Our dealers keep being asked for a small machine that lays silicone round LED and vehicle lamp housings. Their customers are workshops that still do it by hand with a cartridge gun. I want a benchtop gantry robot with two work tables, so the operator loads one while the other is being glued. Plan on 300 a year, sold and repaired by the dealers. A fitter should be able to swap any of the electronics in half an hour with the machine left on its bench. Aim for 2,400 euros in parts and assembly.

A part with its fixture is up to 200 x 200 mm, 80 mm high and 10 kg on each table. Between needle and part we need 500 mm of travel across, 300 mm front to back and 100 mm up and down, at up to 500, 500 and 200 mm/s when it isn't laying glue. The up-and-down axis carries 5 kg, dispensing gear and full cartridge included. The bead is 1.5 to 2 mm wide, so coming back to a point within 0.1 mm is enough. With everything moving it has to stay inside 850 wide, 700 deep and 1,050 mm high, mains plug aside. Two people lift it on to the bench, so 65 kg at most.

It takes the trade's 300 ml silicone cartridges (49.6 mm across, 215 mm long, M15 x 1.5 outlet) and standard Luer needles. The shop gives it 5 to 6 bar of air and a 230 V socket; allow 350 W for drives and controls. If power or air fails, the head mustn't drop and the glue must stop. These are dusty rooms with silicone threads about, so keep both off the moving parts. We sell in the EU, so the electrics follow EN 60204-1, with an emergency stop at the front.

**Design reasoning**

**What has to move, and what hangs where**

Each table moves 10 kg of part and fixture plus about 1.2 kg of its own, at 500 mm/s. The vertical axis lifts 5 kg plus about 1 kg of slide, so it holds 59 N. That load hangs in front of whatever carries it, which makes twist the main load on the frame. A 0.1 mm tolerance on a 1.5 to 2 mm bead does not call for precision screws everywhere.

**Why the tables move and the bridge stands still**

A bridge that travels over two fixed tables would sweep past the operator's hands at the table being loaded, and it would carry the beam along. A single table stands idle during loading. So a fixed bridge stands over the rear of the base, and two tables shuttle independently under it.

Two 200 mm parts with 33 mm between them put the tables 233 mm apart. The needle must then reach 116.5 + 100 = 216.5 mm from the middle, and it has 250 mm.

The width follows from the travel: 500 mm, an 82 mm carriage, and 8 mm of buffer plus 1 mm of overrun at each end make 600 mm between the columns. Columns of 31 mm bolt on outside the base, and the air box hangs on the left one, for 732 mm. The cable chain swings 30 mm past the right column at full travel, so the machine sweeps 762 mm.

**A frame that two people can lift**

A welded steel frame needs machining after welding, and it is heavy. The deck alone, 563 x 525 x 12 mm less its windows, weighs 8.9 kg in aluminium and 26 kg in steel. Those 17 kg would take the estimated 59 kg past the limit.

The long pieces are 6063 extrusions from twelve dies. Turned end for end, one profile gives both base sides and another both columns. At 300 machines a year the dies replace much milling: slots, screw ports and ledges come with the profile. The deck, tables and small blocks are milled 6061, where flatness or bores matter.

**Keeping the beam from twisting**

The head and Z unit put about 16 N m on the beam, some 11 of it from 50 N at 225 mm. The front profile alone is an open channel with a torsion constant of about 7,500 mm⁴. With half the torque running 300 mm to each column, it would turn 8,000 x 300 / (26,000 x 7,500) = 12 mrad and drop the needle 2.8 mm.

A rear channel therefore closes the box, with sixteen M3 screws along its seams. With 6,140 mm² enclosed, the twist falls to about 0.06 mrad, or 0.01 mm at the needle. The X motor is 56 mm long and fits inside the box.

Two 12 mm rails, 58 mm apart, share the overhang. They lie some 40 mm nearer the load than the middle of the box, which leaves about 12 N m. 12 N m / 58 mm is 207 N on each rail's two blocks, which are rated at 2.84 kN each.

**Belts across and along, a screw for the head**

A 10 mm lead screw would need 3,000 rpm for 500 mm/s, where a stepper has little torque left. A 20-tooth, 3 mm pitch belt pulley moves 60 mm a turn, so 500 rpm is enough. Half of the motor's 1.2 N m gives 63 N at the belt. Less 10 N of friction, that accelerates 11.2 kg at 4.7 m/s², and full speed takes about 27 mm.

At 200 steps a turn, 10 N of friction leaves the motor about 0.015 mm behind. Steppers without encoders therefore suit both the tolerance and the price.

The same belt drive would lift the head with 63 N against 59 N, which leaves 4 N for acceleration. Z gets a 12 x 10 ball screw, driven through 30 to 20 teeth: 15 mm a motor turn, 800 rpm at 200 mm/s. A third of the holding torque then gives 0.4 x 2π x 0.9 / 0.015 = 150 N. The screw can run back, so a spring-applied 0.5 N m brake sits on the screw itself and holds 0.5 x 2π / 0.010 = 314 N, even if the belt breaks.

**Pushing silicone, and stopping it**

Line air straight on the cartridge's piston could put 6 bar into a plastic cartridge. A 32 mm cylinder pushes it instead. Even at 6 bar it gives 482 N, which on the 47 mm bore is 2.8 bar. Its 190 mm stroke displaces 330 ml and empties the cartridge but for the last 3 mm. The price is height: the cylinder's eye reaches 947 mm with the head up.

Venting that cylinder would not stop a bead cleanly, since up to 153 cm³ of air must escape first. So a shut-off valve sits directly above the needle. Line air moves its spool 2 mm both ways, and a 43 N spring shuts it when air fails, against an estimated 25 N of seal friction. The valve's seat, spool and cartridge adapter are turned from 303 stainless, its body from aluminium.

**Leads, hoses and dust**

Two cables and four air tubes cross to the carriage in a chain of 44 mm bend radius. The cylinder's tubes hang in a loop that takes up the Z stroke. Fixed covers lie over the rails, and the table and carriage saddles reach out through narrow slots. Bellows would take up travel length, so the guide blocks rely on their wipers.

Mains passes a fused inlet, a two-pole switch and a filter to a 24 V, 14.6 A supply. Both contacts of the stop button feed a two-channel safety relay. It cuts brake and valves at once, but the drivers 0.2 s later: without current a table at 500 mm/s would coast, at worst to its buffer. The motion board sees the brake's supply go and lets the motors brake the tables first, in 0.5 / 4.7 = 0.11 s and about 27 mm.

**Building it, and getting back in**

The base comes first, then the table modules, console and floor. The bridge is built with its belt and carriage inside, and dowels set the columns on base and beam. Z unit, chain, electrics, air box and head follow.

Supply, drivers, safety relay and motion board sit on one folded steel tray, wired on the bench. Behind the rear panel, its plugs to the rest of the machine lie within 115 mm of the opening. Once they are pulled and its earth lead is unscrewed, the tray moves back 4 mm, lifts off its posts and comes out.

To change a cartridge, the operator pulls two tubes and unscrews the cap with the cylinder, just over six turns. The cartridge then stands 16 mm proud.

**Against the brief**

- **Space:** met without a guard, at 762 mm wide, about 630 deep and 947 high in motion.
- **Mass:** 59 kg without a guard is an estimate; to be weighed.
- **Parts and travel:** met. Two 200 mm parts fit side by side, and the needle works from 5 to 105 mm above the table. Travels are 500, 300 and 100 mm.
- **Speeds and 0.1 mm:** to be tested under full load.
- **Table load of 10 kg:** to be tested for tilt. One rail carries each table, and a load on the far edge sits 107 mm from it.
- **Head load of 5 kg:** lifting is met by calculation, with 150 N of thrust against 59 N; stiffness under that load is to be tested.
- **Cartridge and needle:** met, with a 50.2 mm barrel bore and a 6% Luer taper.
- **Air and mains:** air is met: at 5 bar the valve's piston gives 118 N against 50 N of spring at full lift and 25 N of friction. The supply is sized to the 350 W allowed for drives and controls, 24 V x 14.6 A, and its losses come on top at the socket; the actual draw is to be measured.
- **Power or air failure:** the brake holds five times the head's weight, so that is met. The valve's closing without air is to be tested.
- **Dust, half-hour repair and EN 60204-1:** to be tested. The emergency stop is at the front as asked, on the console's slope.
- **Sale in the EU:** missed until a guard keeps hands from the moving tables.
- **Cost:** not costed; parts and assembly must still be priced against 2,400 euros. Extrusions, belts, open-loop steppers and single table rails serve it.

Some points stay open. Through a 1.6 mm needle 28 mm long, 2.8 bar passes at most 16 to 32 mm³/s of paste of 100 to 50 Pa s. A 1.6 mm bead therefore runs no faster than 8 to 16 mm/s, less the valve's losses, and a 600 mm seam takes 38 s or more. Lost steps go unnoticed until the next homing, so how often it homes must be settled before release. If the mains fails, or the board doesn't brake them after an emergency stop, the tables coast, at worst to their buffers. In the second case the drivers can first push them on for 0.2 s, which is 100 mm at 500 mm/s. There is no guard round the tables, which can trap a hand under the bridge. It needs screens with an interlocked flap before each table, locked until that table stands still, within 850 x 700 mm and the 6 kg left, and at extra cost; the risk assessment must settle how an open flap holds its table and keeps the head away while the other is glued. The pendant rests in the head's way and has to be removed before a run; it needs a holder clear of the head, which isn't in the model yet.

The model that follows doesn't have this guard yet, which holds up its release. The guard is still to be weighed and priced, and how far a fully loaded table runs on after an emergency stop is to be measured.

design.py (build123d, millimetres) builds the pieces and their assembly, and ends with product, the parts list, where each made piece names the folder of its shop programs. Its other words: bodies: what moves as one, the first standing still; joins: how the copies of a body hold; joints: a tree, each at 0 in the pose drawn; stops: copies that meet at the end of a range; loops: pins that close a linkage; couples: gears, screws, belts and cables; followers: pushed along until they touch; springs: their two ends; cables: drawn only; order: each copy with the way it comes from, and how far; show: about six seconds of the product at work; carries: the load of its use; yearly: how many are made in a year; spec: the ratings, loads, sizes and flows of such a product; drives: what moves each axis; tools: tool points with their payload. Part 1 of 5:

FILE: design.py
"""Benchtop silicone dispensing robot: a fixed bridge with X and Z, and two shuttle tables."""

import math
from collections import defaultdict, namedtuple
from contextlib import contextmanager

from build123d import *


X, Y, Z = Vector(1, 0, 0), Vector(0, 1, 0), Vector(0, 0, 1)
CUT = Mode.SUBTRACT
PITCH = {3: 0.5, 4: 0.7, 5: 0.8, 6: 1, 8: 1.25}  # ISO metric coarse
CORE = {3: 2.5, 4: 3.3, 5: 4.2, 6: 5, 8: 6.8}
CLEAR = {3: 3.4, 4: 4.5, 5: 5.5, 6: 6.6, 8: 9}
COUNTERBORE = {3: 6, 4: 8, 5: 10, 6: 12}
LEAD_IN = 0.4  # chamfer at the mouth of a seat
EDGE_BREAK, DIE_CORNER = 0.25, 0.5  # edges that a hand meets: chamfer where they are cut, radius where they are extruded
COUNTERSINK = 2.24  # ISO 10642 head, in thread diameters
CLINCH = {3: (4.2, 6.3, 1.5), 4: (5.4, 7.9, 2)}  # self-clinching nuts: hole, body, height
G1_8, G1_8_PITCH = 9.73, 0.907
UNC_4_40, UNC_4_40_PITCH = 2.845, 0.635

# kind: plain, reamed, dowel (reamed and blind), or pressed for a clinch fastener (size is the diameter);
# clear, sunk, tapped (through), blind or port (size is the thread). sink: counterbore depth. mouth: the counterbore's chamfer
Holes = namedtuple("Holes", "kind size at into depth sink mouth", defaults=[0, 0])
# A milled cut with round corners: slot, window, groove, rebate or bore. mouth: the chamfer round its edge
Pocket = namedtuple("Pocket", "at into along length width radius depth through mouth", defaults=[False, 0])
# Folded sheet by its outside sizes, inside radius t. sides: the flanges' heights by the way they face, in degrees
Pan = namedtuple("Pan", "t length width sides")


def grid(xs, ys, zs):
    xs, ys, zs = (v if isinstance(v, (list, tuple)) else [v] for v in (xs, ys, zs))
    return [(x, y, z) for x in xs for y in ys for z in zs]


def pair(half, middle=0):
    return [middle - half, middle + half]


def row(count, step, middle=0):
    return [middle + (k - (count - 1) / 2) * step for k in range(count)]


def level(points, z):
    return [(p[0], p[1], z) for p in points]


def carried(frame, points):
    return [tuple((frame * Pos(*p)).position) for p in points]


def for_clinch_nuts(size, at, into, t):
    """Seen from the screws' side; the nuts sit on the far face."""
    return Holes("pressed", CLINCH[size][0], at, into, t)


# ---------------------------------------------------------------- standard units
MOTOR_W, MOTOR_L, MOTOR_HOLES, MOTOR_FLANGE = 56.4, 56, 47.14, 5  # NEMA 23
MOTOR_PILOT, MOTOR_SHAFT, MOTOR_SHAFT_L, SHAFT_FLAT = 38.1, 8, 21, 0.5
MOTOR_BORE = MOTOR_PILOT + 0.1
MOTOR_PLUG = (-MOTOR_W / 2 - 4, 0, 7 - MOTOR_L)
Guide = namedtuple("Guide", "width height pitch top gap block_w block_l holes_x holes_y thread")
GUIDE_15 = Guide(15, 10, 40, 16, 4, 32, 42.1, 20, 25, 4)  # miniature profile rail 15
GUIDE_12 = Guide(12, 8, 25, 13, 3, 27, 34.7, 15, 20, 3.5)  # miniature profile rail 12
RAIL_SINK = 4.5
BELT_PITCH, BELT_W, BELT_BACK, BELT_LAND, BELT_TOOTH = 3, 9, 0.8, 0.38, 1.15  # HTD 3M
PULLEY_TEETH, Z_MOTOR_TEETH = 20, 30  # 60 mm a turn on X and Y
PULLEY_FACE, PULLEY_FLANGE, PULLEY_HUB_L = 10.3, 1.2, 7.5
PULLEY_W = PULLEY_FACE + 2 * PULLEY_FLANGE
PULLEY_R = PULLEY_TEETH * BELT_PITCH / (2 * math.pi)
Pulley = namedtuple("Pulley", "teeth flange hub bore")
DRIVE_PULLEY, SCREW_PULLEY = Pulley(PULLEY_TEETH, 22, 15, MOTOR_SHAFT), Pulley(PULLEY_TEETH, 22, 14, 6)
Z_MOTOR_PULLEY = Pulley(Z_MOTOR_TEETH, 0, 20, MOTOR_SHAFT)  # without flanges, so that the short belt slides on
Bearing = namedtuple("Bearing", "bore ring outside width")
BEARING_685, BEARING_608 = Bearing(5, 6.9, 11, 5), Bearing(8, 12.5, 22, 7)
BUFFER_D, BUFFER_H, TABLE_BUFFER_H = 15, 8, 15  # they stop a loaded axis from full speed within half their height
DOWEL_D, DOWEL_L, DOWEL_DEPTH, LEAD_HOLE_D = 4, 16, 13, 9
DOWEL_SLOT_L, DOWEL_SLOT_W = DOWEL_D + 1, DOWEL_D + 0.03
WASHERS = {4: (4.3, 9, 0.8), 5: (5.3, 10, 1)}  # ISO 7089
SENSOR_TAB = 2.5  # slotted optical sensor
SENSOR_SCREWS = Holes("clear", 3, grid(6, pair(4), SENSOR_TAB), -Z, SENSOR_TAB)
SENSOR_LEAD = (9, 3, 1.4)  # beside the flag's path


def hole_and_slot(dowels):
    """What slips on to two dowels: a reamed hole sets the place, and a slot that points at it sets the angle."""
    first, second = dowels.at
    along = (Vector(second) - first).normalized()
    return [dowels._replace(at=[first]), Pocket([second], dowels.into, along, DOWEL_SLOT_L, DOWEL_SLOT_W, DOWEL_SLOT_W / 2, dowels.depth, True, LEAD_IN)]


def motor_holes(x, y, z):
    return grid(pair(MOTOR_HOLES / 2, x), pair(MOTOR_HOLES / 2, y), z)


def rail_holes(guide, length, middle=0):
    return row(int((length - 12) // guide.pitch) + 1, guide.pitch, middle)


def block_holes(guide, blocks):
    return [x for middle in blocks for x in pair(guide.holes_x / 2, middle)]


# ---------------------------------------------------------------- main sizes
BASE_W, BASE_L, BASE_H, FOOT_H = 600, 525, 112, 20
DECK_Z = FOOT_H + BASE_H
COLUMN_W, COLUMN_D, COLUMN_H, COLUMN_Y = 31, 112, 455, 386
BEAM_H, BEAM_WEB_Y = 94, 432
BEAM_TOP = FOOT_H + COLUMN_H
BEAM_Z = BEAM_TOP - BEAM_H / 2
TABLE_GAP, NEEDLE_Y, NEEDLE_Z = 233, 238, 250
TABLE_Y = {"left": 108, "right": 120}  # where the tables' middles stand
X_TRAVEL, Y_TRAVEL, Z_TRAVEL, Z_DOWN = 500, 300, 100, 71
Z_BACK_Y, Z_FOOT, Z_W, Z_D, Z_L = 365, 300, 92, 53, 286
PLATE_T = 2  # caps, cheeks and end plates

# A belt axis has its own frame: x along the travel, z up from the face that the motor bolts to
Y_FRAMES = {side: Location((x, 0, DECK_Z), (0, 0, 90)) for side, x in zip(TABLE_Y, pair(TABLE_GAP / 2))}
BEAM_FRAME = Location((0, BEAM_WEB_Y, BEAM_Z), (90, 0, 0))
Z_FRAME = Pos(0, Z_BACK_Y, Z_FOOT)

# ---------------------------------------------------------------- belt drive, shared by X and both Y
WEB_T, RAIL_SEAT, LANE_T, LANE_W = 6, 5.5, 3, 24  # floor of an axis, its milled rail seat and its belt lane
PULLEY_Z = 2.8
# Lock screws and jack screw of the idler's slide are worked from the open side of the axis, between the belt's two runs
SLIDE_X, SLIDE_W, SLIDE_T, SLIDE_SCREW_X, SLIDE_TRAVEL, SLIDE_SLOT_W = (-10, 43), 45, 10, pair(8, 29), 6, 4.2
SLIDE_SCREWS = Holes("tapped", 4, grid(SLIDE_SCREW_X, 0, 0), -Z, SLIDE_T)
AXLE_FOOT, AXLE_COLLAR, AXLE_TOP = 6, 6.8, PULLEY_Z + PULLEY_W - 0.2
AXLE_SEAT = Holes("reamed", AXLE_FOOT, [(0, 0, 0)], -Z, SLIDE_T)
SLIDE_CUTS = [SLIDE_SCREWS, AXLE_SEAT]
AXLE_OUTSIDE = [(AXLE_FOOT - 0.8, -SLIDE_T), (AXLE_FOOT + 0.03, 0.6 - SLIDE_T), (AXLE_FOOT + 0.03, 0), (AXLE_COLLAR, 0), (AXLE_COLLAR, PULLEY_Z),
                (BEARING_685.bore, PULLEY_Z), (BEARING_685.bore, AXLE_TOP - 0.3), (BEARING_685.bore - 0.6, AXLE_TOP)]
AXLE_THREAD = Holes("blind", 3, [(0, 0, AXLE_TOP)], -Z, 7)
JACK_X, JACK_L, JACK_SCREW_Y, JACK_TILT = 53, 10, 18, 12  # block of the screw that tensions the belt
JACK_LINE = Location((SLIDE_X[1] - JACK_X, 0, -7), (0, 90 - JACK_TILT, 0))  # from the slide's end up along that screw
JACK_SCREWS = Holes("clear", 4, grid(0, pair(JACK_SCREW_Y), -SLIDE_T), Z, SLIDE_T)
JACK_THREAD = Holes("tapped", 4, carried(JACK_LINE, [(0, 0, 16)]), -Plane(JACK_LINE).z_dir, 11.5)
KEY_SLOT_X, KEY_SLOT_L, KEY_SLOT_W = 85, 46, 7  # the driver's way to the jack screw
Anchor = namedtuple("Anchor", "length height teeth screws")  # toothed block that ties a saddle to its belt
ANCHOR_Z, ANCHOR_HEEL, ANCHOR_GRIP, BELT_SQUEEZE = 6.6, 13, 7.2, 0.2
ANCHOR_W, ANCHOR_LAND = round(PULLEY_R + BELT_BACK - BELT_SQUEEZE, 2), round(PULLEY_R - BELT_LAND, 2)
CLAMP_L, CLAMP_H, CLAMP_T = 19, 14.6, 2
CLAMP_AT = Location((0, ANCHOR_W + CLAMP_T, 0), (90, 0, 0))
CLAMP_SCREWS = Holes("clear", 3, grid(pair(5.5), 10.7, 0), Z, CLAMP_T)
FLAG = Pan(1, 16, 14, {90: 11.5})
FLAG_SCREWS = Holes("clear", 3, grid(pair(4), -3.5, FLAG.t), -Z, FLAG.t)
FLAG_BLADE = (FLAG.width - FLAG.t) / 2


def anchor_cuts(anchor):
    step = ANCHOR_W - ANCHOR_LAND
    return [Pocket([(0, ANCHOR_W, ANCHOR_HEEL / 2 - 1)], -Y, X, anchor.length + 14, ANCHOR_HEEL + 2, 6.5, step),
            Pocket(grid(row(anchor.teeth, BELT_PITCH), ANCHOR_LAND, ANCHOR_GRIP / 2), -Y, Z, ANCHOR_GRIP + 2, 2, 1, 1.2),
            Holes("tapped", 3, [(x, ANCHOR_LAND, z) for x, z, _ in CLAMP_SCREWS.at], -Y, ANCHOR_LAND),
            Holes("blind", 3, level(anchor.screws, anchor.height), -Z, 6.5)]


def tension_slots(idler, y):
    first, last = SLIDE_SCREW_X
    return [Pocket([(idler + x, y, 0)], Z, X, length, width, SLIDE_SLOT_W / 2, LANE_T, True) for x, length, width in (
        ((first + last) / 2, last - first + SLIDE_TRAVEL + SLIDE_SLOT_W, SLIDE_SLOT_W), (KEY_SLOT_X, KEY_SLOT_L, KEY_SLOT_W))]


def drive_cuts(idler, motor, y, slot):
    """What the floor of an axis needs for its motor, idler slide and jack block."""
    return [Pocket([(motor, y, WEB_T)], -Z, X, MOTOR_BORE, MOTOR_BORE, MOTOR_BORE / 2, WEB_T, True),
            Pocket([(idler + 14.5 - slot / 2, y, WEB_T)], -Z, X, slot, 25, 12.5, WEB_T, True),
            Holes("tapped", 4, motor_holes(motor, y, WEB_T) + grid(idler + JACK_X, pair(JACK_SCREW_Y, y), WEB_T), -Z, WEB_T),
            *tension_slots(idler, y)]


def rail_cuts(guide, length, middle, ys, body):
    """The milled seat of a rail along a body (from, to), with its tapped holes."""
    return [Pocket(grid(sum(body) / 2, ys, WEB_T), -Z, X, body[1] - body[0] + 14, guide.width + 0.1, 4.5, WEB_T - RAIL_SEAT),
            Holes("tapped", 3, grid(rail_holes(guide, length, middle), ys, RAIL_SEAT), -Z, RAIL_SEAT)]


# ---------------------------------------------------------------- Y module
Y_W, Y_H, Y_ENDS = 110, 30, (PLATE_T, 520)
Y_LIP, Y_SKIRT, Y_COVER_T = 10, 19, 2  # the side slot lies between lip and skirt
Y_RAIL, Y_RAIL_L, Y_BLOCKS = -17, 410, pair(21.5)
Y_BELT, Y_IDLER, Y_MOTOR = 11, 23, 488
Y_BODY_PORTS, Y_COVER_PORTS = [(-41.5, 7.5, 90), (41.5, 7.5, 90)], [(-51.3, 26, 315), (51.3, 26, 225)]  # across, up, way of the slit
Y_SENSOR, Y_LEAD_HOLE = Pos(82, 30, WEB_T), (102, 31.5, WEB_T)
Y_SADDLE_L, Y_SADDLE_W, Y_SADDLE_TOP, Y_RISER_W, Y_RISER_FOOT = 104, 134, 27, 10.5, 7
Y_SADDLE_SEAT = RAIL_SEAT + GUIDE_15.top
Y_WEB, Y_WING, Y_LUG, Y_LUG_L = (40, 46.5), (12.5, Y_SKIRT - 1), -25.5, 8  # a lug at each end of the saddle meets the buffer
Y_ANCHOR, Y_ANCHOR_AT = Anchor(28, Y_SADDLE_SEAT - ANCHOR_Z, 9, grid(pair(10.5), 4.5, 0)), Pos(35, Y_BELT, ANCHOR_Z)
TABLE_L, TABLE_W, TABLE_T, TABLE_SEAT = 150, 180, 10, 32
OVERRUN = 4  # from the end of travel to the buffer
STOP_L, STOP_Y, STOP_H, STOP_BUFFER = 12, (-40, -1), 20, (-32, 13)
Y_STOPS = pair((Y_TRAVEL + Y_SADDLE_L + STOP_L) / 2 + OVERRUN + TABLE_BUFFER_H, NEEDLE_Y)
STOP_SCREWS = Holes("clear", 4, grid(0, [-24, -6.5], STOP_H), -Z, STOP_H, 5.5)
STOP_CUTS = [STOP_SCREWS, Holes("tapped", 4, [(STOP_L / 2, *STOP_BUFFER)], -X, STOP_L),
             Pocket([(0, Y_BODY_PORTS[0][0], 0)], Z, X, STOP_L + 10, 9.4, 4.5, 6.3)]
Y_BODY_SCREWS = Holes("sunk", 4, [(40, -31, WEB_T), *grid([200, 410], pair(31), WEB_T)], -Z, WEB_T)
Y_DOWELS = Holes("reamed", DOWEL_D, grid([140, 440], 31, 0), Z, WEB_T)
Y_BODY_CUTS = [*hole_and_slot(Y_DOWELS), *rail_cuts(GUIDE_15, Y_RAIL_L, NEEDLE_Y, Y_RAIL, Y_ENDS),
               *drive_cuts(Y_IDLER, Y_MOTOR, Y_BELT, 31), Y_BODY_SCREWS,
               Holes("tapped", 4, grid(Y_STOPS, [p[1] for p in STOP_SCREWS.at], WEB_T), -Z, WEB_T),
               Holes("tapped", 3, level(carried(Y_SENSOR, SENSOR_SCREWS.at), WEB_T), -Z, WEB_T),
               Holes("plain", LEAD_HOLE_D, [Y_LEAD_HOLE], -Z, WEB_T)]
Y_FLAG = Pos(2, Y_SENSOR.position.Y - FLAG_BLADE, Y_SADDLE_SEAT) * Rot(0, 180, 0)
Y_SADDLE_SCREWS = Holes("clear", 3, grid(block_holes(GUIDE_15, Y_BLOCKS), pair(GUIDE_15.holes_y / 2, Y_RAIL), Y_SADDLE_TOP),
                        -Z, Y_SADDLE_TOP - Y_SADDLE_SEAT, 3)
Y_ANCHOR_SCREWS = Y_SADDLE_SCREWS._replace(at=level(carried(Y_ANCHOR_AT, Y_ANCHOR.screws), Y_SADDLE_TOP))
TABLE_SCREWS = Holes("clear", 5, grid(pair(31.5), pair(61.75), TABLE_T), -Z, TABLE_T, 5.5, EDGE_BREAK)
TABLE_CUTS = [TABLE_SCREWS, Holes("tapped", 4, grid(pair(69.5), pair(28), TABLE_T) + grid(pair(21), row(3, 36), TABLE_T), -Z, TABLE_T)]
Y_SADDLE_CUTS = [Y_SADDLE_SCREWS, Y_ANCHOR_SCREWS, Holes("blind", 5, level(TABLE_SCREWS.at, TABLE_SEAT), -Z, 9),
                 Holes("tapped", 3, level(carried(Y_FLAG, FLAG_SCREWS.at), Y_SADDLE_TOP), -Z, Y_SADDLE_SCREWS.depth),
                 Pocket([(0, Y_LUG, Y_WING[0])], Z, X, Y_SADDLE_L - 2 * Y_LUG_L, 25, 4.5, Y_SADDLE_SEAT - Y_WING[0])]
Y_END_LOWER = Holes("clear", 4, level(Y_BODY_PORTS, PLATE_T), -Z, PLATE_T)
Y_END_UPPER = Holes("clear", 3, level(Y_COVER_PORTS, PLATE_T), -Z, PLATE_T)

# ---------------------------------------------------------------- base
SIDE_W, SIDE_LIP, SIDE_LEDGE, LEDGE_T, SIDE_WALL, SIDE_SOLE = 32, 13, 46, 5, 4, 11
SIDE_SLOTS, SIDE_RIBS = (23, 100), row(21, 3, 61.5)
SLOT_W, SLOT_LIP, SLOT_DEEP, SLOT_ROOM = 6.2, 3, 9.2, 11.4  # T-slot 6
SIDE_PORTS = [(-16, 46, 90), (-22, 95, 270)]
SPARE_NUT_Y = 260  # a spare nut for a fixture is parked in the left side's upper slot
COLUMN_PIN_Y, COLUMN_PIN_Z = [12, 102], 6.5  # two dowels set each column on its side
DECK_W, DECK_T = 563, 12
LEDGE_Z = BASE_H - DECK_T
FLOOR_W, FLOOR_T, FLOOR_FRONT = 587, 2, -15
DECK_SCREW_X, DECK_SCREW_Y, MEMBER_Y = 261, [80, 150, 290, 360, 505], [10, 220, 424]
FOOT_X, FOOT_Y, FLOOR_SCREW_Y = 278, [25, 500], [70, 262, 455]
DUCT_D, DUCT_Y, DUCT_Z = 26, 450, 70  # way of the cables from the base into the left column
SIDE_SCREWS = Holes("clear", 5, grid(DECK_SCREW_X - BASE_W / 2, DECK_SCREW_Y, LEDGE_Z - LEDGE_T), Z, LEDGE_T)
MEMBER_W, MEMBER_L = 20, 535
CLIP_ROOM, CLIP_T, CLIP_Y, MAINS_Z = (24, 7), 2, row(3, 120, 240), 74  # clips of the mains cable along the right side
CLIP_SCREW, LOOM_LANES = Holes("clear", 3, [(19, 0, CLIP_T)], -Z, CLIP_T), (-5, 165)  # and of two looms under the cross members
MEMBER_SCREWS = Holes("clear", 5, grid(pair(DECK_SCREW_X) + pair(45), 0, 0), Z, MEMBER_W, 7)
CONSOLE_SCREWS = Holes("clear", 4, grid(pair(210) + pair(25), MEMBER_W / 2, 14), -Y, MEMBER_W)
MEMBER_CUTS = [Pocket(grid(pair(BASE_W / 2 - SIDE_LEDGE + 9.5), 0, MEMBER_W), -Z, Y, 40, 20, 8.5, LEDGE_T), MEMBER_SCREWS, CONSOLE_SCREWS,
               Holes("blind", 3, grid([x + CLIP_SCREW.at[0][0] for x in LOOM_LANES], 0, 0), Z, 6)]
DECK_TAPS, DECK_DOWELS = (Holes(kind, 4, [p for frame in Y_FRAMES.values() for p in level(carried(frame, holes.at), DECK_T)], -Z, DECK_T)
                          for kind, holes in (("tapped", Y_BODY_SCREWS), ("reamed", Y_DOWELS)))
DECK_EARTH = Holes("blind", 4, [(180, 470, 0)], Z, 7.2)
# The right side is the earth bar, with a screw for each lead
SIDE_EARTHS = {name: Holes("tapped", 4, [(-SIDE_W, y, 82)], X, SIDE_WALL)
               for name, y in zip(("to console", "to floor", "to deck", "to tray", "side"), [45, *row(4, 20, 475)])}
DECK_CUTS = [DECK_TAPS, DECK_DOWELS, DECK_EARTH,
             Holes("blind", 5, grid(pair(DECK_SCREW_X), DECK_SCREW_Y, 0) + grid([p[0] for p in MEMBER_SCREWS.at], MEMBER_Y, 0), Z, 8.3),
             Pocket(grid(pair(TABLE_GAP / 2, -Y_BELT), 64, 0), Z, Y, 112, 54, 6.5, DECK_T, True),
             Pocket(grid(pair(TABLE_GAP / 2, -Y_BELT), Y_MOTOR - 2, 0), Z, Y, 66, 62, 6.5, DECK_T, True)]


def side_dowels(hand):
    return Holes("dowel", DOWEL_D, grid(0, [COLUMN_Y + y for y in COLUMN_PIN_Y], COLUMN_PIN_Z), X * -hand, DOWEL_DEPTH)


def side_cuts(hand):
    """hand: 1 for the right side, -1 for the left, which passes the cables."""
    duct = [Pocket([(0, DUCT_Y, DUCT_Z)], X, Y, DUCT_D, DUCT_D, DUCT_D / 2, SIDE_W, True)] if hand < 0 else []
    sole = hand * (FOOT_X - BASE_W / 2)
    return [Holes("clear", 5, grid(hand * (DECK_SCREW_X - BASE_W / 2), DECK_SCREW_Y + MEMBER_Y, LEDGE_Z), -Z, LEDGE_T),
            Holes("tapped", 8, grid(sole, FOOT_Y, FLOOR_T), Z, SIDE_SOLE - FLOOR_T),
            Holes("tapped", 4, grid(sole, FLOOR_SCREW_Y, FLOOR_T), Z, SIDE_SOLE - FLOOR_T), *duct]


CONSOLE_ENDS, CONSOLE_WALL, CONSOLE_FACE, CONSOLE_LIP = pair(BASE_W / 2 - PLATE_T), 3, -49, 5
SLOPE_TOP, SLOPE_FOOT = (-21, BASE_H), (-66, 76)
CONSOLE_OUTLINE = [(0, 0), (0, BASE_H), SLOPE_TOP, SLOPE_FOOT, (SLOPE_FOOT[0], 58), (CONSOLE_FACE, 45), (CONSOLE_FACE, 0)]
CONSOLE_PORTS = [(-17, 106.5, 270), (-4, 85, 180), (-60.5, 63, 0), (-4, 27, 180), (-42, 4.5, 30)]
SLOPE = math.degrees(math.atan2(SLOPE_TOP[1] - SLOPE_FOOT[1], SLOPE_TOP[0] - SLOPE_FOOT[0]))
SLOPE_FRAME = Location((0, (SLOPE_TOP[0] + SLOPE_FOOT[0]) / 2, (SLOPE_TOP[1] + SLOPE_FOOT[1]) / 2), (SLOPE, 0, 0))
BUTTON_X, STOP_X, BUTTON_DEPTH = [-118, 75, 130, 240], 185, 37
ROCKER_TABS, BOOT_NOSE = grid([0, 10], pair(5.5), -26), (0, 16, -22)
ROCKER_AT, ROCKER_CUT = (225, CONSOLE_FACE, 20), (28.5, 22)  # cut-out of a 31 x 25 rocker
SOCKET_AT, SOCKET_SCREWS, SOCKET_SHELL, SOCKET_CUT = (-225, CONSOLE_FACE, 20), pair(12.5), (19.3, 10.7), (20, 11.4)  # DE-9, IEC 60807-3
CONSOLE_FLOOR_SCREWS = grid(row(3, 200), -9.5, FLOOR_T)
CONSOLE_BUTTONS = [Holes("plain", d, carried(SLOPE_FRAME, grid(xs, 0, 0)), -Plane(SLOPE_FRAME).z_dir, CONSOLE_WALL)
                   for d, xs in ((19.25, BUTTON_X), (16.25, STOP_X))]
CONSOLE_EARTH = Holes("tapped", 4, [(255, 0, 15)], -Y, CONSOLE_LIP)
CONSOLE_CUTS = [Holes("plain", 2, grid(pair(ROCKER_CUT[0] / 2 - 0.5, ROCKER_AT[0]), CONSOLE_FACE, pair(ROCKER_CUT[1] / 2 - 0.5, ROCKER_AT[2])),
                      Y, CONSOLE_WALL),
                Pocket([ROCKER_AT], Y, X, *ROCKER_CUT, 1.6, CONSOLE_WALL, True), Pocket([SOCKET_AT], Y, X, *SOCKET_CUT, 2.6, CONSOLE_WALL, True),
                Holes("tapped", 3, carried(Pos(SOCKET_AT), grid(SOCKET_SCREWS, 0, 0)), Y, CONSOLE_WALL),
                Holes("tapped", 4, [(x, 0, LEDGE_Z - MEMBER_W + z) for x, _, z in CONSOLE_SCREWS.at], -Y, CONSOLE_LIP),
                Holes("tapped", 4, CONSOLE_FLOOR_SCREWS, Z, CONSOLE_LIP), CONSOLE_EARTH]
CHEEK_SCREWS = Holes("clear", 3, level(CONSOLE_PORTS, PLATE_T), -Z, PLATE_T)

# ---------------------------------------------------------------- electrics
TRAY, TRAY_LIFT, STANDOFF_D, KEYHOLE_SLIDE = Pan(2, 510, 480, {90: 22, 270: 14}), 10, 5.4, 4
TRAY_FRAME = Pos(0, BASE_L - TRAY.width / 2, FOOT_H + TRAY_LIFT)
TRAY_POSTS, TRAY_REAR = grid(row(3, 195), [-215, 190], 0), grid(pair(120), TRAY.width / 2, 14)
KEYHOLES = [Holes("plain", 5.2, carried(Pos(0, -KEYHOLE_SLIDE), TRAY_POSTS), Z, TRAY.t),
            Pocket(carried(Pos(0, -KEYHOLE_SLIDE / 2), TRAY_POSTS), Z, Y, 2 * KEYHOLE_SLIDE, 3, 1.5, TRAY.t, True)]
SUPPLY_AT, SUPPLY_SIZE, SUPPLY_HOLES = Pos(100, -145, TRAY.t), (215, 115, 30), grid(pair(75), pair(25), 0)
SUPPLY_TERMINALS = grid(99, row(9, 9.5, -11.75), 19.5)  # L, N, earth, three minus, three plus
SUPPLY_SCREWS = Holes("clear", 4, level(carried(SUPPLY_AT, SUPPLY_HOLES), 0), Z, TRAY.t)
DRIVERS_AT = {name: Location((x, -30, TRAY.t), (0, 0, 180)) for name, x in zip(("z", "x", "left", "right"), row(4, 126))}
DRIVER_SIZE, DRIVER_PLUGS = (118, 75, 34), {"signal": (-28, -45.5, 20), "power": (8, -45.5, 20), "motor": (30, -45.5, 20)}
DRIVER_SCREWS = Holes("clear", 4, grid(pair(55), 0, 4), -Z, 4)
RELAY_AT, STRIP_AT, FILTER_AT = (Location((x, y, TRAY.t), (0, 0, 90)) for x, y in ((LOOM_LANES[1], 165), (110, 120), (232, 160)))
Unit = namedtuple("Unit", "length width terminals")  # a bought box with a flange at each end
RELAY = Unit(90, 45, grid([-38, -22], row(4, 10), 28) + grid(36, pair(9), 28))  # three contacts and the supply; stop and reset
STRIP, FILTER = Unit(70, 40, grid(row(7, 9), pair(14), 17)), Unit(50, 40, grid(pair(18), pair(8), 30))
FLANGED = {name: (at, Holes("clear", 3, grid(pair(unit.length / 2 + 5), 0, 2), -Z, 2))
           for name, at, unit in (("Power relay", RELAY_AT, RELAY), ("Terminal block", STRIP_AT, STRIP), ("Mains filter", FILTER_AT, FILTER))}
SOCKET_BRACKET, SOCKET_BRACKET_AT, SOCKET_HOLE = Pan(2, 50, 24, {90: 34}), Pos(-225, 175, TRAY.t), 12.3  # X and Z motor sockets
SOCKET_BRACKET_SCREWS = Holes("clear", 3, grid(pair(19), -4, SOCKET_BRACKET.t), -Z, SOCKET_BRACKET.t)
TRAY_SOCKETS = Holes("plain", SOCKET_HOLE, grid(pair(12), SOCKET_BRACKET.width / 2, 20), -Y, SOCKET_BRACKET.t)
TRAY_EARTHS = {"tray": Location((222, 215, 0), (0, 0, -90)), "to supply": Pos(235, -205), "to minus": Location((235, -125, 0), (0, 0, 180))}
LUG_T, LUG_MOUTH, SPRING_WASHER_T, TOOTHED_WASHER_T = 0.8, (0, 14, 2), 0.9, 0.5  # a 12 mm spot under each lug is masked from powder and anodising
BOARD_L, BOARD_W, BOARD_T, BOARD_LIFT = 170, 110, 1.6, 10
BOARD_AT = Location((-11, 155, TRAY.t + BOARD_LIFT), (0, 0, 180))
BOARD_SCREWS = Holes("plain", 3.2, grid(row(3, 79), pair(49), BOARD_T), -Z, BOARD_T)
BOARD_PLUGS = {"right driver": (-58, 45), "left driver": (-30, 45), "x driver": (25, 45), "z driver": (53, 45),
               "z home": (-74, 30), "x home": (-74, 14), "left home": (-74, -2), "right home": (-74, -18), "pendant": (-58, -45),
               "button 1": (-20, -45), "button 2": (15, -45), "stop": (45, -45), "button 4": (60, -45),
               "supply": (75, -32), "fan": (75, -17), "brake": (75, -2), "valves": (75, 22)}
TRAY_NUTS = [for_clinch_nuts(4, TRAY_REAR, -Y, TRAY.t),
             for_clinch_nuts(4, [p for at in DRIVERS_AT.values() for p in level(carried(at, DRIVER_SCREWS.at), TRAY.t)], -Z, TRAY.t),
             for_clinch_nuts(3, [p for at, feet in (*FLANGED.values(), (SOCKET_BRACKET_AT, SOCKET_BRACKET_SCREWS))
                                 for p in level(carried(at, feet.at), TRAY.t)], -Z, TRAY.t),
             for_clinch_nuts(3, level(carried(BOARD_AT, BOARD_SCREWS.at), TRAY.t), -Z, TRAY.t)]
TRAY_CUTS = [*KEYHOLES, SUPPLY_SCREWS, Holes("pressed", 4, [tuple(at.position) for at in TRAY_EARTHS.values()], Z, TRAY.t), *TRAY_NUTS]
FLOOR_SCREWS = Holes("clear", 4, grid(pair(FOOT_X), FLOOR_SCREW_Y, 0) + level(CONSOLE_FLOOR_SCREWS, 0), Z, FLOOR_T)
FLOOR_STANDOFFS = Holes("pressed", STANDOFF_D, level(carried(TRAY_FRAME, TRAY_POSTS), 0), Z, FLOOR_T)
FLOOR_EARTH = Holes("pressed", 4, [(205, 25, 0)], Z, FLOOR_T)
FLOOR_VENTS = Pocket(grid(row(24, 14), 28, 0), Z, Y, 32, 5, 2.5, FLOOR_T, True, EDGE_BREAK)
FOOT_HOLES = Holes("clear", 8, grid(pair(FOOT_X), FOOT_Y, 0), Z, FLOOR_T)
FLOOR_CUTS = [FLOOR_SCREWS, FLOOR_STANDOFFS, FLOOR_EARTH, FOOT_HOLES, FLOOR_VENTS]
REAR_T, REAR_FRAME = 1.5, Plane((0, BASE_L, FOOT_H), -X, Y).location
FAN_AT, FAN_W, FAN_T, FAN_HOLES = (-20, 65, 0), 60, 25, grid(pair(25), pair(25), 0)
INLET_AT, INLET_CUT = (-215, 56, REAR_T), (27.5, 32)  # cut-out of a fused C14 inlet
REAR_EARTH = Holes("pressed", 4, [(-180, 84, 0), (-246, 84, 0)], Z, REAR_T)  # the inlet's earth, and the lead to the right side
INLET_PINS = [(-7, 3, -32), (7, 3, -32), (0, 7, -32)]  # L, N, earth
AIR_FILTER_AT, AIR_FILTER_PORT = (235, 88, REAR_T), (18, 0, 18)
REAR_SCREWS = Holes("clear", 4, [(hand * (BASE_W / 2 + x), z, REAR_T) for hand in (-1, 1) for x, z, _ in SIDE_PORTS], -Z, REAR_T)
TRAY_SCREWS = Holes("clear", 4, [(x, TRAY_LIFT + z, REAR_T) for x, _, z in TRAY_REAR], -Z, REAR_T)
FAN_SCREWS = Holes("clear", 4, level(carried(Pos(FAN_AT), FAN_HOLES), REAR_T), -Z, REAR_T)
AIR_FILTER_HOLES = grid(pair(10), 0, 0)
AIR_FILTER_SCREWS = Holes("clear", 4, level(carried(Pos(AIR_FILTER_AT), AIR_FILTER_HOLES), 0), Z, REAR_T)
FAN_VENTS = [Pocket(grid(FAN_AT[0], pair(y, FAN_AT[1]), REAR_T), -Z, X, round(2 * math.sqrt(28**2 - y**2)), 4, 2, REAR_T, True, EDGE_BREAK)
             for y in row(8, 6.5) if y > 0]
REAR_CUTS = [REAR_SCREWS, TRAY_SCREWS, REAR_EARTH, FAN_SCREWS, AIR_FILTER_SCREWS, Pocket([INLET_AT], -Z, X, *INLET_CUT, 1, REAR_T, True), *FAN_VENTS]

# ---------------------------------------------------------------- bridge
BEAM_ENDS, BEAM_WALL, BEAM_FRONT, BEAM_REAR = pair(BASE_W / 2), 3, 39, -14
COLUMN_FACE = BEAM_WEB_Y - COLUMN_Y  # in the beam's frame
BEAM_PORTS = [(-42, 34, 0), (42, 34, 180), (-42, 2, 290), (42, 2, 250)]
BACK_PORTS = [(-42, -59.5, 45), (42, -59.5, 135), (42, -22, 180)]
X_RAILS, X_RAIL_L, X_BLOCKS = pair(29), 590, pair(21)
X_IDLER, X_MOTOR = -285, 270
X_SADDLE_L, X_TUNNEL, X_SADDLE_FOOT, X_SADDLE_FACE, X_CHEEK_T = 82, 38, 25.5, COLUMN_FACE - 0.8, 8.5
X_SADDLE_SEAT, X_CHEEK_TOP = RAIL_SEAT + GUIDE_12.top, BEAM_WEB_Y - Z_BACK_Y
X_ANCHOR, X_ANCHOR_AT = Anchor(CLAMP_L, X_TUNNEL - ANCHOR_Z, 6, grid(pair(5.5), 4.5, 0)), Location((-7.5, 0, ANCHOR_Z), (0, 0, 180))
X_COVER_L, X_COVER_W, X_COVER_EDGE, X_COVER_CROWN, COVER_RIBS = 658, 75, 6, 11, pair(15)
X_COVER_R = (X_COVER_W**2 / 4 + (X_COVER_CROWN - X_COVER_EDGE)**2) / (2 * (X_COVER_CROWN - X_COVER_EDGE))
X_COVER_SCREWS = Holes("clear", 3, grid(pair(324), COVER_RIBS, X_COVER_CROWN), -Z, X_COVER_CROWN, 1.4)
CHAIN_PITCH, CHAIN_W, CHAIN_H, CHAIN_R, CHAIN_WALL, CHAIN_LINKS = 22, 48, 19, 44, 1.8, 34
CHAIN_Y, CHAIN_START, CHAIN_END, CHAIN_STILL = 454, -268, 45, 14  # first and last pin; links that never leave the beam
CHAIN_Z = BEAM_TOP + CHAIN_H / 2
CHAIN_HOLES = grid(CHAIN_PITCH / 2, pair(14), 0)
CHAIN_SCREWS = [(CHAIN_START + x, BEAM_H / 2, BEAM_WEB_Y - CHAIN_Y - y) for x, y, _ in CHAIN_HOLES]
OUTLET_X, OUTLET_Y, OUTLET_D = -286, 470, 22  # where the cables leave the beam
# Two tongues of the back are screwed under the beam's flanges and close the box: 10 N m then twists it by 0.04 mrad
TONGUE_T, TONGUE_Z, SEAM_X, SEAM_Z = 4, (BEAM_REAR - 8, -3.5), row(8, 58, -23), -8.5
SEAM_SCREWS = [Holes("sunk", 3, grid(SEAM_X, hand * BEAM_H / 2, SEAM_Z), Y * -hand, BEAM_WALL) for hand in (-1, 1)]
SEAM_HOLES = [*SEAM_SCREWS, Holes("clear", 3, CHAIN_SCREWS[:1], -Y, BEAM_WALL)]
TONGUE_TAPS = [Holes("tapped", 3, carried(Pos(holes.into * BEAM_WALL), holes.at), holes.into, TONGUE_T) for holes in SEAM_HOLES]
BEAM_PIN_Y, BEAM_PIN_Z = pair(35.5), 1.5
BEAM_DOWELS = [Holes("dowel", DOWEL_D, grid(x, BEAM_PIN_Y, BEAM_PIN_Z), into, DOWEL_DEPTH) for x, into in zip(BEAM_ENDS, (X, -X))]
CLAMP_ACCESS = Holes("plain", 7, [(x, -BEAM_H / 2, z) for x, _, z in carried(X_ANCHOR_AT * CLAMP_AT, CLAMP_SCREWS.at)], Y, BEAM_WALL)
BEAM_CUTS = [*rail_cuts(GUIDE_12, X_RAIL_L, 0, X_RAILS, BEAM_ENDS), *drive_cuts(X_IDLER, X_MOTOR, 0, 44), *SEAM_HOLES, *BEAM_DOWELS, CLAMP_ACCESS]
BACK_CUTS = [Holes("tapped", 3, CHAIN_SCREWS[1:], -Y, BEAM_WALL),
             Pocket([(OUTLET_X, BEAM_H / 2, BEAM_WEB_Y - OUTLET_Y)], -Y, Z, OUTLET_D, OUTLET_D, OUTLET_D / 2, BEAM_WALL, True)]
X_FLAG = Pos((FLAG.length - X_SADDLE_L) / 2, -FLAG_BLADE, X_TUNNEL) * Rot(0, 180, 0)
X_INNER_SCREWS = Holes("clear", 3, grid(block_holes(GUIDE_12, X_BLOCKS), pair(X_RAILS[1] - GUIDE_12.holes_y / 2), X_SADDLE_FACE),
                       -Z, X_SADDLE_FACE - X_SADDLE_SEAT, X_SADDLE_FACE - X_SADDLE_FOOT)
X_OUTER_SCREWS = Holes("clear", 3, grid(block_holes(GUIDE_12, X_BLOCKS), pair(X_RAILS[1] + GUIDE_12.holes_y / 2), X_SADDLE_FOOT),
                       -Z, X_SADDLE_FOOT - X_SADDLE_SEAT)
X_ANCHOR_SCREWS = Holes("clear", 3, level(carried(X_ANCHOR_AT, X_ANCHOR.screws), X_SADDLE_FACE), -Z, X_SADDLE_FACE - X_TUNNEL, 4.2)
X_CHEEK_TAPS = Holes("blind", 4, grid(row(3, 34), pair((BEAM_H - X_CHEEK_T) / 2), X_CHEEK_TOP), -Z, 10)
X_DOWELS = Holes("reamed", DOWEL_D, grid(-8, pair((BEAM_H - X_CHEEK_T) / 2), X_CHEEK_TOP), -Z, X_CHEEK_TOP - BEAM_FRONT)
X_SADDLE_CUTS = [X_DOWELS, Pocket(level(X_OUTER_SCREWS.at, X_CHEEK_TOP), -Z, X, 6, 6, 3, X_CHEEK_TOP - BEAM_FRONT),
                 X_INNER_SCREWS, X_ANCHOR_SCREWS, X_CHEEK_TAPS,
                 X_OUTER_SCREWS._replace(at=level(X_OUTER_SCREWS.at, X_SADDLE_SEAT), into=Z),
                 Holes("tapped", 3, level(carried(X_FLAG, FLAG_SCREWS.at), X_TUNNEL), Z, X_ANCHOR_SCREWS.depth)]
COLUMN_WALL, COLUMN_WEB, COLUMN_REAR_WALL = 4, 6, 3
COLUMN_BOLT_Y, COLUMN_LINES, COLUMN_FLUTES = [25, 95], [18, 39, 74, 80], row(4, 5, COLUMN_W / 2)
COLUMN_WEBS, COLUMN_PORTS = [35.5, 84.5], [(24.5, y, 180) for y in COLUMN_BOLT_Y]
COLUMN_FRAMES = {hand: Pos(hand * BASE_W / 2, COLUMN_Y, FOOT_H) for hand in (-1, 1)}
COLUMN_BUFFERS = grid(0, 16, pair(20, BEAM_Z - FOOT_H))  # one for each web of the saddle
X_SENSOR = Plane((0, 14.3, BEAM_Z - FOOT_H), Y, X).location  # on the left column
COLUMN_WINDOW = Pocket([(0, DUCT_Y - COLUMN_Y + 2, BEAM_Z - FOOT_H)], -X, Z, 40, DUCT_D, 10, COLUMN_WALL, True)  # cables into the beam
COLUMN_SPARE_HOLE = Holes("plain", 7, [(-8, 0, 445)], Y, COLUMN_WEB)  # in the left column's front, half behind the cover
COLUMN_CAP_SCREWS = Holes("clear", 3, level(COLUMN_PORTS, PLATE_T), -Z, PLATE_T)

# ---------------------------------------------------------------- air box
# All the pneumatics but the air filter sit in the box, which is piped on the bench through its open side and then hung on the plate
AIR_BOX = Pan(1.5, 100, 194, dict.fromkeys((0, 90, 180, 270), 69.5))  # the corners are left unwelded
AIR_BOX_FRAME = Plane((-401, 437, 380), Y, X).location
AIR_PLATE = Pan(2, 94, 170, {180: 20, 270: 20})
AIR_PLATE_FRAME = Plane((-BASE_W / 2 - COLUMN_W, 438.5, 369.5), -Y, -X).location
GAUGE_AT, THROTTLE_AT, REGULATOR_AT = grid(-AIR_BOX.length / 2, [49, 0, -49], 35)
BULKHEADS_AT, AIR_SOCKET_AT = [(15, AIR_BOX.width / 2, 14), (25, AIR_BOX.width / 2, 32), (35, AIR_BOX.width / 2, 50)], (5, AIR_BOX.width / 2, 50)
AIR_INLET_AT, AIR_RETURN_AT = (AIR_BOX.length / 2, -80, 38), (AIR_BOX.length / 2, 60, 39)
AIR_BOX_SCREWS = [Holes("clear", 3, grid(AIR_BOX.length / 2, [-50, 55], 57), -X, AIR_BOX.t), Holes("clear", 3, [(-30, -AIR_BOX.width / 2, 57)], Y, AIR_BOX.t)]
AIR_PLATE_SCREWS = Holes("clear", 4, grid([-20, 0], pair(70, 4), AIR_PLATE.t), -Z, AIR_PLATE.t)
SOLENOIDS_AT, MANIFOLD_AT = [Pos(x, 10, AIR_BOX.t) for x in (12, 34)], Pos(2, AIR_INLET_AT[1], AIR_BOX.t)
SOLENOID_SCREWS = Holes("clear", 3, grid(0, pair(25), 4.5), -Z, 4.5)
MANIFOLD_SCREWS = Holes("clear", 3, grid(pair(24), 0, 4.5), -Z, 4.5)
SOLENOID_PORTS, SOLENOID_LEAD, MANIFOLD_PORTS = grid(0, row(3, 13), 24), (0, -41, 24), grid(row(3, 12), 0, 20)
GAUGE_PORT, THROTTLE_PORTS, BULKHEAD_ENDS = (0, 0, -25), grid(4, pair(8), -21), (16, 11)
REGULATOR_PORTS = level([(10, 8), (0, -8), (-6, 8)], -37)  # inlet, outlet, gauge
AIR_UNITS = {"Feed solenoid": (SOLENOIDS_AT[0], SOLENOID_SCREWS), "Dose solenoid": (SOLENOIDS_AT[1], SOLENOID_SCREWS),
             "Manifold": (MANIFOLD_AT, MANIFOLD_SCREWS)}
AIR_BOX_STUDS = Holes("pressed", 3, [p for at, feet in AIR_UNITS.values() for p in level(carried(at, feet.at), 0)], Z, AIR_BOX.t)  # flush
AIR_BOX_CUTS = [*AIR_BOX_SCREWS, AIR_BOX_STUDS, *[Holes("plain", d, at, into, AIR_BOX.t) for d, at, into in (
    (40.3, [GAUGE_AT], X), (14.3, [THROTTLE_AT], X), (30.3, [REGULATOR_AT], X), (SOCKET_HOLE, [*BULKHEADS_AT, AIR_SOCKET_AT], -Y),
    (SOCKET_HOLE, [AIR_INLET_AT, AIR_RETURN_AT], -X))]]
AIR_PLATE_NUTS = [for_clinch_nuts(3, carried(AIR_PLATE_FRAME.inverse() * AIR_BOX_FRAME * Pos(h.into * AIR_BOX.t), h.at), into, AIR_PLATE.t)
                  for h, into in zip(AIR_BOX_SCREWS, (X, Y))]
AIR_PLATE_CUTS = [AIR_PLATE_SCREWS, *AIR_PLATE_NUTS]


def column_screws(hand):
    """Into the base's slot nuts, the beam and the beam's back. Their heads pass the outer wall and bear on the inner one."""
    spots = [(6, grid(hand * COLUMN_W, COLUMN_BOLT_Y, SIDE_SLOTS))]
    spots += [(size, [(hand * COLUMN_W, COLUMN_FACE - z, BEAM_Z - FOOT_H + y) for y, z, _ in ports]) for size, ports in ((4, BEAM_PORTS), (3, BACK_PORTS))]
    return [Holes("clear", size, at, X * -hand, COLUMN_W, COLUMN_W - COLUMN_WALL, EDGE_BREAK) for size, at in spots]


def column_cuts(hand):
    cover = [(x - hand * BASE_W / 2, 0, BEAM_Z - FOOT_H + y) for x, y, _ in X_COVER_SCREWS.at if x * hand > 0]
    pin_pairs = grid(0, COLUMN_PIN_Y, COLUMN_PIN_Z), grid(0, COLUMN_FACE - BEAM_PIN_Z, [BEAM_Z - FOOT_H + y for y in BEAM_PIN_Y])
    cuts = [*column_screws(hand), Holes("tapped", 4, COLUMN_BUFFERS, X * hand, COLUMN_WALL), Holes("tapped", 3, cover, Y, COLUMN_WEB),
            *[cut for pins in pin_pairs for cut in hole_and_slot(Holes("reamed", DOWEL_D, pins, X * hand, COLUMN_WALL))]]
    if hand < 0:
        cuts += [COLUMN_WINDOW._replace(at=[(0, DUCT_Y - COLUMN_Y, DUCT_Z), *COLUMN_WINDOW.at]), COLUMN_SPARE_HOLE,
                 Holes("tapped", 3, carried(X_SENSOR, level(SENSOR_SCREWS.at, 0)), -X, COLUMN_WALL),
                 Holes("tapped", 4, carried(COLUMN_FRAMES[-1].inverse() * AIR_PLATE_FRAME, level(AIR_PLATE_SCREWS.at, 0)), X, COLUMN_WALL)]
    return cuts


# ---------------------------------------------------------------- Z unit: y = 0 is the body's back, z = 0 its lower end
Z_WALL, Z_LINES = 3, [-38, -28]
Z_PORTS = [(-41.5, -48, 0), (41.5, -48, 180), (-41.5, -27, 0), (41.5, -27, 180)]
Z_COVER_W, Z_COVER_EDGE, Z_COVER_CROWN, Z_COVER_Y = 70, 3, 7, -59
Z_BAR_L, Z_BAR_H, Z_BAR_SCREW_X = 80, 8, pair(28)  # a bar under each cap closes the slots' ends and takes the cover's screws
Z_BAR_TAPS = [Holes("tapped", 3, grid(Z_BAR_SCREW_X, (Z_COVER_Y - Z_D) / 2, 0), -Z, Z_BAR_H),
              Holes("tapped", 3, grid(COVER_RIBS, Z_COVER_Y, -Z_BAR_H / 2), Y, -Z_D - Z_COVER_Y)]
Z_COVER_SCREWS = Holes("clear", 3, grid(pair((Z_L - Z_BAR_H) / 2, Z_L / 2), COVER_RIBS, Z_COVER_CROWN), -Z, Z_COVER_CROWN, 2.4)
Z_RAIL, Z_RAIL_L, Z_RAIL_MIDDLE, Z_BLOCKS = 20, 194, 140, pair(21.5)
SCREW_X, SCREW_Y, SCREW_D, SCREW_LEAD, SCREW_END_D = -14, -29, 12, 10, SCREW_PULLEY.bore  # ball screw 12 x 10
NUT_D, NUT_L, NUT_FLANGE, NUT_FLANGE_T, NUT_FLATS = 24, 30, 40, 10, 30
NUT_SCREWS = Holes("clear", 4, grid(pair(11.3), pair(11.3), -NUT_FLANGE_T), Z, NUT_FLANGE_T)
Z_SADDLE_Z, Z_SADDLE_L, Z_SADDLE_W, Z_CHEEK_L, Z_CHEEK_T = 161, 78, 74, 60, 10
Z_CHEEK_Y, Z_WING, Z_LUG_Y, Z_LUG_W, NUT_POCKET = -67, (-58.3, -53.7), -9, 34, 15
WING_FILLET = 3.5
Z_SADDLE_SEAT, NUT_Z = -RAIL_SEAT - GUIDE_15.top, NUT_POCKET - Z_SADDLE_L / 2
BLOCK_FOOT = -SCREW_Y - RAIL_SEAT  # both bearing blocks stand on seats that are milled with the rail's
LOWER_BLOCK, LOWER_Z = ((-22, 38), (-24, BLOCK_FOOT), (0, 12)), 30  # about the screw's axis
UPPER_BLOCK, UPPER_Z = ((-18, 22), (-19, BLOCK_FOOT), (0, 18)), 238
LOWER_H, UPPER_H = LOWER_BLOCK[2][1], UPPER_BLOCK[2][1]
LOWER_BUFFER, UPPER_BUFFER = (30, -14, LOWER_H), (-10.5, -11, 0)
BRAKE_D, BRAKE_L, BRAKE_GAP = 46, 25, 1
BRAKE_SCREWS = Holes("plain", 3.2, [(20 * math.sin(math.radians(a)), -20 * math.cos(math.radians(a)), -BRAKE_L) for a in (0, 120, 240)], Z, BRAKE_L)
BLOCK_TAPS = Holes("blind", 4, grid(pair(8), BLOCK_FOOT, 6), -Y, 8.2)
RETAINER_W, RETAINER_SCREWS = 33, Holes("clear", 3, [(12, -12, PLATE_T), (12, 12, PLATE_T), (-12, 12, PLATE_T)], -Z, PLATE_T)

RETAINER_CUTS = [RETAINER_SCREWS, Holes("plain", 18, [(0, 0, 0)], Z, PLATE_T)]
Z_SENSOR = Plane((UPPER_BLOCK[0][1], -5, 2), Z, X).location
BEARING_FLOAT, BEARING_NIP = 0.5, 0.3  # the lower bearing slides both ways; the upper pair stands proud, so that the retainer clamps it
LOWER_CUTS = [Holes("plain", 18, [(0, 0, 0)], Z, LOWER_H), Holes("reamed", BEARING_608.outside, [(0, 0, 0)], Z, BEARING_608.width + 2 * BEARING_FLOAT),
              Holes("blind", 3, level(BRAKE_SCREWS.at, 0), Z, 6), Holes("tapped", 4, level([LOWER_BUFFER], 0), Z, LOWER_H), BLOCK_TAPS]
UPPER_CUTS = [Holes("plain", 18, [(0, 0, UPPER_H)], -Z, UPPER_H),
              Holes("reamed", BEARING_608.outside, [(0, 0, UPPER_H)], -Z, 2 * BEARING_608.width - BEARING_NIP),
              Holes("blind", 3, level(RETAINER_SCREWS.at, UPPER_H), -Z, 7), Holes("blind", 4, [UPPER_BUFFER], Z, 7.2), BLOCK_TAPS,
              Holes("blind", 3, carried(Z_SENSOR, level(SENSOR_SCREWS.at, 0)), -X, 6.5)]
SCREW_SEATS = (LOWER_Z + BEARING_FLOAT + BEARING_608.width, UPPER_Z + UPPER_H + BEARING_NIP - 2 * BEARING_608.width)  # the screw's two shoulders
Z_MOTOR_X, Z_MOTOR_Y, MOUNT_Z, MOUNT_W, MOUNT_D, MOUNT_T, Z_PULLEY_Z = 10, 30.7, 256, 83, 62, 8, 261
Z_BELT_LINE, Z_TAKE_UP = Vector(Z_MOTOR_X - SCREW_X, Z_MOTOR_Y - SCREW_Y), 4  # the motor slides so far along the line of centres
MOTOR_SLOTS, PILOT_SLOT = (Pocket(at, -Z, Z_BELT_LINE.normalized(), d + Z_TAKE_UP, d, d / 2, MOUNT_T, True) for d, at in (
    (CLEAR[4], motor_holes(Z_MOTOR_X, Z_MOTOR_Y, MOUNT_T)), (MOTOR_BORE, [(Z_MOTOR_X, Z_MOTOR_Y, MOUNT_T)])))
# One head lies on the web, the other in the middle of the rail's seat
MOUNT_SCREWS = Holes("clear", 4, [(x, -wall, MOUNT_Z + MOUNT_T / 2) for x, wall in ((-35, WEB_T), (Z_RAIL, RAIL_SEAT))], Y, WEB_T)
MOTOR_COVER = Pan(1.5, 90, 89, dict.fromkeys((0, 180, 270), MOUNT_D + 1.2))
MOTOR_COVER_FRAME = Plane((0, MOUNT_D + MOTOR_COVER.t, Z_L - MOTOR_COVER.width / 2), X, -Y).location
MOTOR_COVER_SCREWS = Holes("clear", 3, grid([-36, -4], MOUNT_Z + MOUNT_T / 2 - Z_L + MOTOR_COVER.width / 2, 0), Z, MOTOR_COVER.t)
CARRIAGE_SOCKETS = Holes("plain", SOCKET_HOLE, grid(-31, [-27, -3], 0), Z, MOTOR_COVER.t)  # motor; brake and home sensor
CHAIN_BRACKET = Pan(2, CHAIN_END, 32, {90: 52})
CHAIN_BRACKET_FRAME = Plane((CHAIN_END / 2, MOUNT_D + MOTOR_COVER.t, BEAM_TOP + 2 * CHAIN_R - Z_FOOT - CHAIN_BRACKET.width / 2), -X, Y).location
CHAIN_BRACKET_SCREWS = Holes("clear", 3, grid(pair(14), [-10, 5], CHAIN_BRACKET.t), -Z, CHAIN_BRACKET.t)
CHAIN_END_HOLES = [(CHAIN_END - x, CHAIN_Y + y, BEAM_TOP + 2 * CHAIN_R) for x, y, _ in CHAIN_HOLES]
CHAIN_BRACKET_NUTS = for_clinch_nuts(3, carried((Z_FRAME * CHAIN_BRACKET_FRAME).inverse(), CHAIN_END_HOLES), -Y, CHAIN_BRACKET.t)
CHAIN_BRACKET_CUTS = [CHAIN_BRACKET_SCREWS, CHAIN_BRACKET_NUTS]
MOTOR_COVER_NUTS = for_clinch_nuts(3, carried(MOTOR_COVER_FRAME.inverse() * CHAIN_BRACKET_FRAME, level(CHAIN_BRACKET_SCREWS.at, 0)), Z, MOTOR_COVER.t)
MOTOR_COVER_CUTS = [MOTOR_COVER_SCREWS, CARRIAGE_SOCKETS, MOTOR_COVER_NUTS]
MOUNT_CUTS = [PILOT_SLOT, MOTOR_SLOTS, Holes("blind", 4, grid([p[0] for p in MOUNT_SCREWS.at], 0, MOUNT_T / 2), Y, 7.7),
              Holes("blind", 3, grid([p[0] for p in MOTOR_COVER_SCREWS.at], MOUNT_D, MOUNT_T / 2), -Y, 7.5)]
Z_BODY_SCREWS = Holes("clear", 4, [(x, -WEB_T, BEAM_Z - Z_FOOT + y) for x, y, _ in X_CHEEK_TAPS.at], Y, WEB_T)
Z_BLOCK_SCREWS = Holes("clear", 4, [(SCREW_X + x, 0, foot + z) for foot in (LOWER_Z, UPPER_Z) for x, _, z in BLOCK_TAPS.at], -Y, WEB_T, 2.4)
Z_BLOCK_SEATS = [Pocket([(SCREW_X + sum(xs) / 2, -WEB_T, foot + height / 2)], Y, X, xs[1] - xs[0] + 0.8, height + 9, 6.5, WEB_T - RAIL_SEAT)
                 for (xs, _, (_, height)), foot in ((LOWER_BLOCK, LOWER_Z), (UPPER_BLOCK, UPPER_Z))]
# The brake hangs clear of the web, and comes off through the body's lower end
BRAKE_RELIEF = Pocket([(SCREW_X, -WEB_T, LOWER_Z / 2 - 3)], Y, Z, LOWER_Z + 8, 20, 6.5, BRAKE_GAP)
Z_LEAD_HOLE = (-37.5, 0, 243)
Z_DOWELS = Holes("reamed", DOWEL_D, [(x, 0, BEAM_Z - Z_FOOT + y) for x, y, _ in X_DOWELS.at], -Y, WEB_T)
Z_BODY_CUTS = [*hole_and_slot(Z_DOWELS), Pocket([(Z_RAIL, -WEB_T, Z_L / 2)], Y, Z, Z_L + 14, GUIDE_15.width + 0.1, 6.5, WEB_T - RAIL_SEAT),
               Holes("tapped", 3, grid(Z_RAIL, 0, rail_holes(GUIDE_15, Z_RAIL_L, Z_RAIL_MIDDLE)), -Y, WEB_T),
               *Z_BLOCK_SEATS, BRAKE_RELIEF, Z_BLOCK_SCREWS, Holes("plain", LEAD_HOLE_D, [Z_LEAD_HOLE], -Y, WEB_T),
               *[cut._replace(at=[(x, 0, z) for x, _, z in cut.at], into=-Y) for cut in (Z_BODY_SCREWS, MOUNT_SCREWS)],
               Pocket([(-2, 0, Z_L - 5)], -Y, X, 40, 26, 4.5, WEB_T, True)]
Z_CAP_FRONT = Z_COVER_Y - Z_COVER_CROWN
Z_CAP_SCREWS = Holes("clear", 3, level(Z_PORTS, PLATE_T) + level(Z_BAR_TAPS[0].at, PLATE_T), -Z, PLATE_T)
TOOL_W, TOOL_L, TOOL_T, TOOL_Z, TOOL_HOLE_X, TOOL_HOLE_PITCH = 92, 196, 6, 429, 40, 34.5
TOOL_FRAME = Location((0, Z_BACK_Y + Z_CHEEK_Y, TOOL_Z), (90, 0, 0))
TOOL_HOLES = Holes("clear", 4, grid(pair(TOOL_HOLE_X), row(4, TOOL_HOLE_PITCH, Z_FOOT + Z_SADDLE_Z - TOOL_Z), TOOL_T), -Z, TOOL_T, 3)
TOOL_SCREWS = TOOL_HOLES._replace(at=grid(pair(TOOL_HOLE_X), row(2, TOOL_HOLE_PITCH, Z_FOOT + Z_SADDLE_Z - TOOL_Z), TOOL_T))
Z_FLAG = Pos(20, SCREW_Y + Z_SENSOR.position.Y - FLAG_BLADE, Z_SADDLE_L / 2)
Z_SADDLE_SCREWS = Holes("clear", 3, grid(pair(GUIDE_15.holes_y / 2, Z_RAIL), Z_WING[0], block_holes(GUIDE_15, Z_BLOCKS)), Y, Z_SADDLE_SEAT - Z_WING[0], 20.3)
Z_SADDLE_CUTS = [Pocket(Z_SADDLE_SCREWS.at, Y, X, 6, 6, 3, Z_SADDLE_SCREWS.sink),
                 Holes("clear", 3, [(x, Z_SADDLE_SEAT, z) for x, _, z in Z_SADDLE_SCREWS.at], -Y, Z_SADDLE_SCREWS.depth - Z_SADDLE_SCREWS.sink),
                 Holes("tapped", 4, grid(pair(TOOL_HOLE_X), Z_CHEEK_Y, row(2, TOOL_HOLE_PITCH)), Y, Z_WING[1] - Z_CHEEK_Y),
                 Pocket([(SCREW_X, SCREW_Y + 4, -Z_SADDLE_L / 2)], Z, Y, 50, Z_LUG_W, 6.5, NUT_POCKET),
                 Holes("plain", 13, [(SCREW_X, SCREW_Y, NUT_Z)], Z, Z_SADDLE_L - NUT_POCKET), Holes("reamed", NUT_D, [(SCREW_X, SCREW_Y, NUT_Z)], Z, NUT_L + 1),
                 Holes("blind", 4, level(carried(Pos(SCREW_X, SCREW_Y), NUT_SCREWS.at), NUT_Z), Z, 8),
                 Holes("blind", 3, carried(Z_FLAG, level(FLAG_SCREWS.at, 0)), -Z, 6)]

# ---------------------------------------------------------------- dispensing head; turned outlines are (diameter, height)
BRACKET_W, BRACKET_L, BRACKET_T, BRACKET_Z, BRACKET_SCREW_Z = 48, 140, 6, 304, [404, 422]
BRACKET_Y = Z_BACK_Y + Z_CHEEK_Y - TOOL_T
# Two pins of the tool plate run in a keyway in the bracket's back: the head stays plumb while its height is set
GUIDE_PIN_X, GUIDE_PIN_Z, GUIDE_PIN_L, GUIDE_PIN_OUT = 14, [356, 428], 8, 2.5
GUIDE_PINS = Holes("reamed", DOWEL_D, grid(GUIDE_PIN_X, [z - TOOL_Z for z in GUIDE_PIN_Z], TOOL_T), -Z, TOOL_T)
KEYWAY = Pocket([(GUIDE_PIN_X, 71, 0)], Z, Y, 116, DOWEL_SLOT_W, DOWEL_SLOT_W / 2, GUIDE_PIN_OUT + 0.5)
REDUCER_D, REDUCER_L, TUBE_CLIP_D, TUBE_LUG = 10.5, 30, 6.4, (9, 3, 8)  # the cylinder's two tubes are made fast to the tool plate
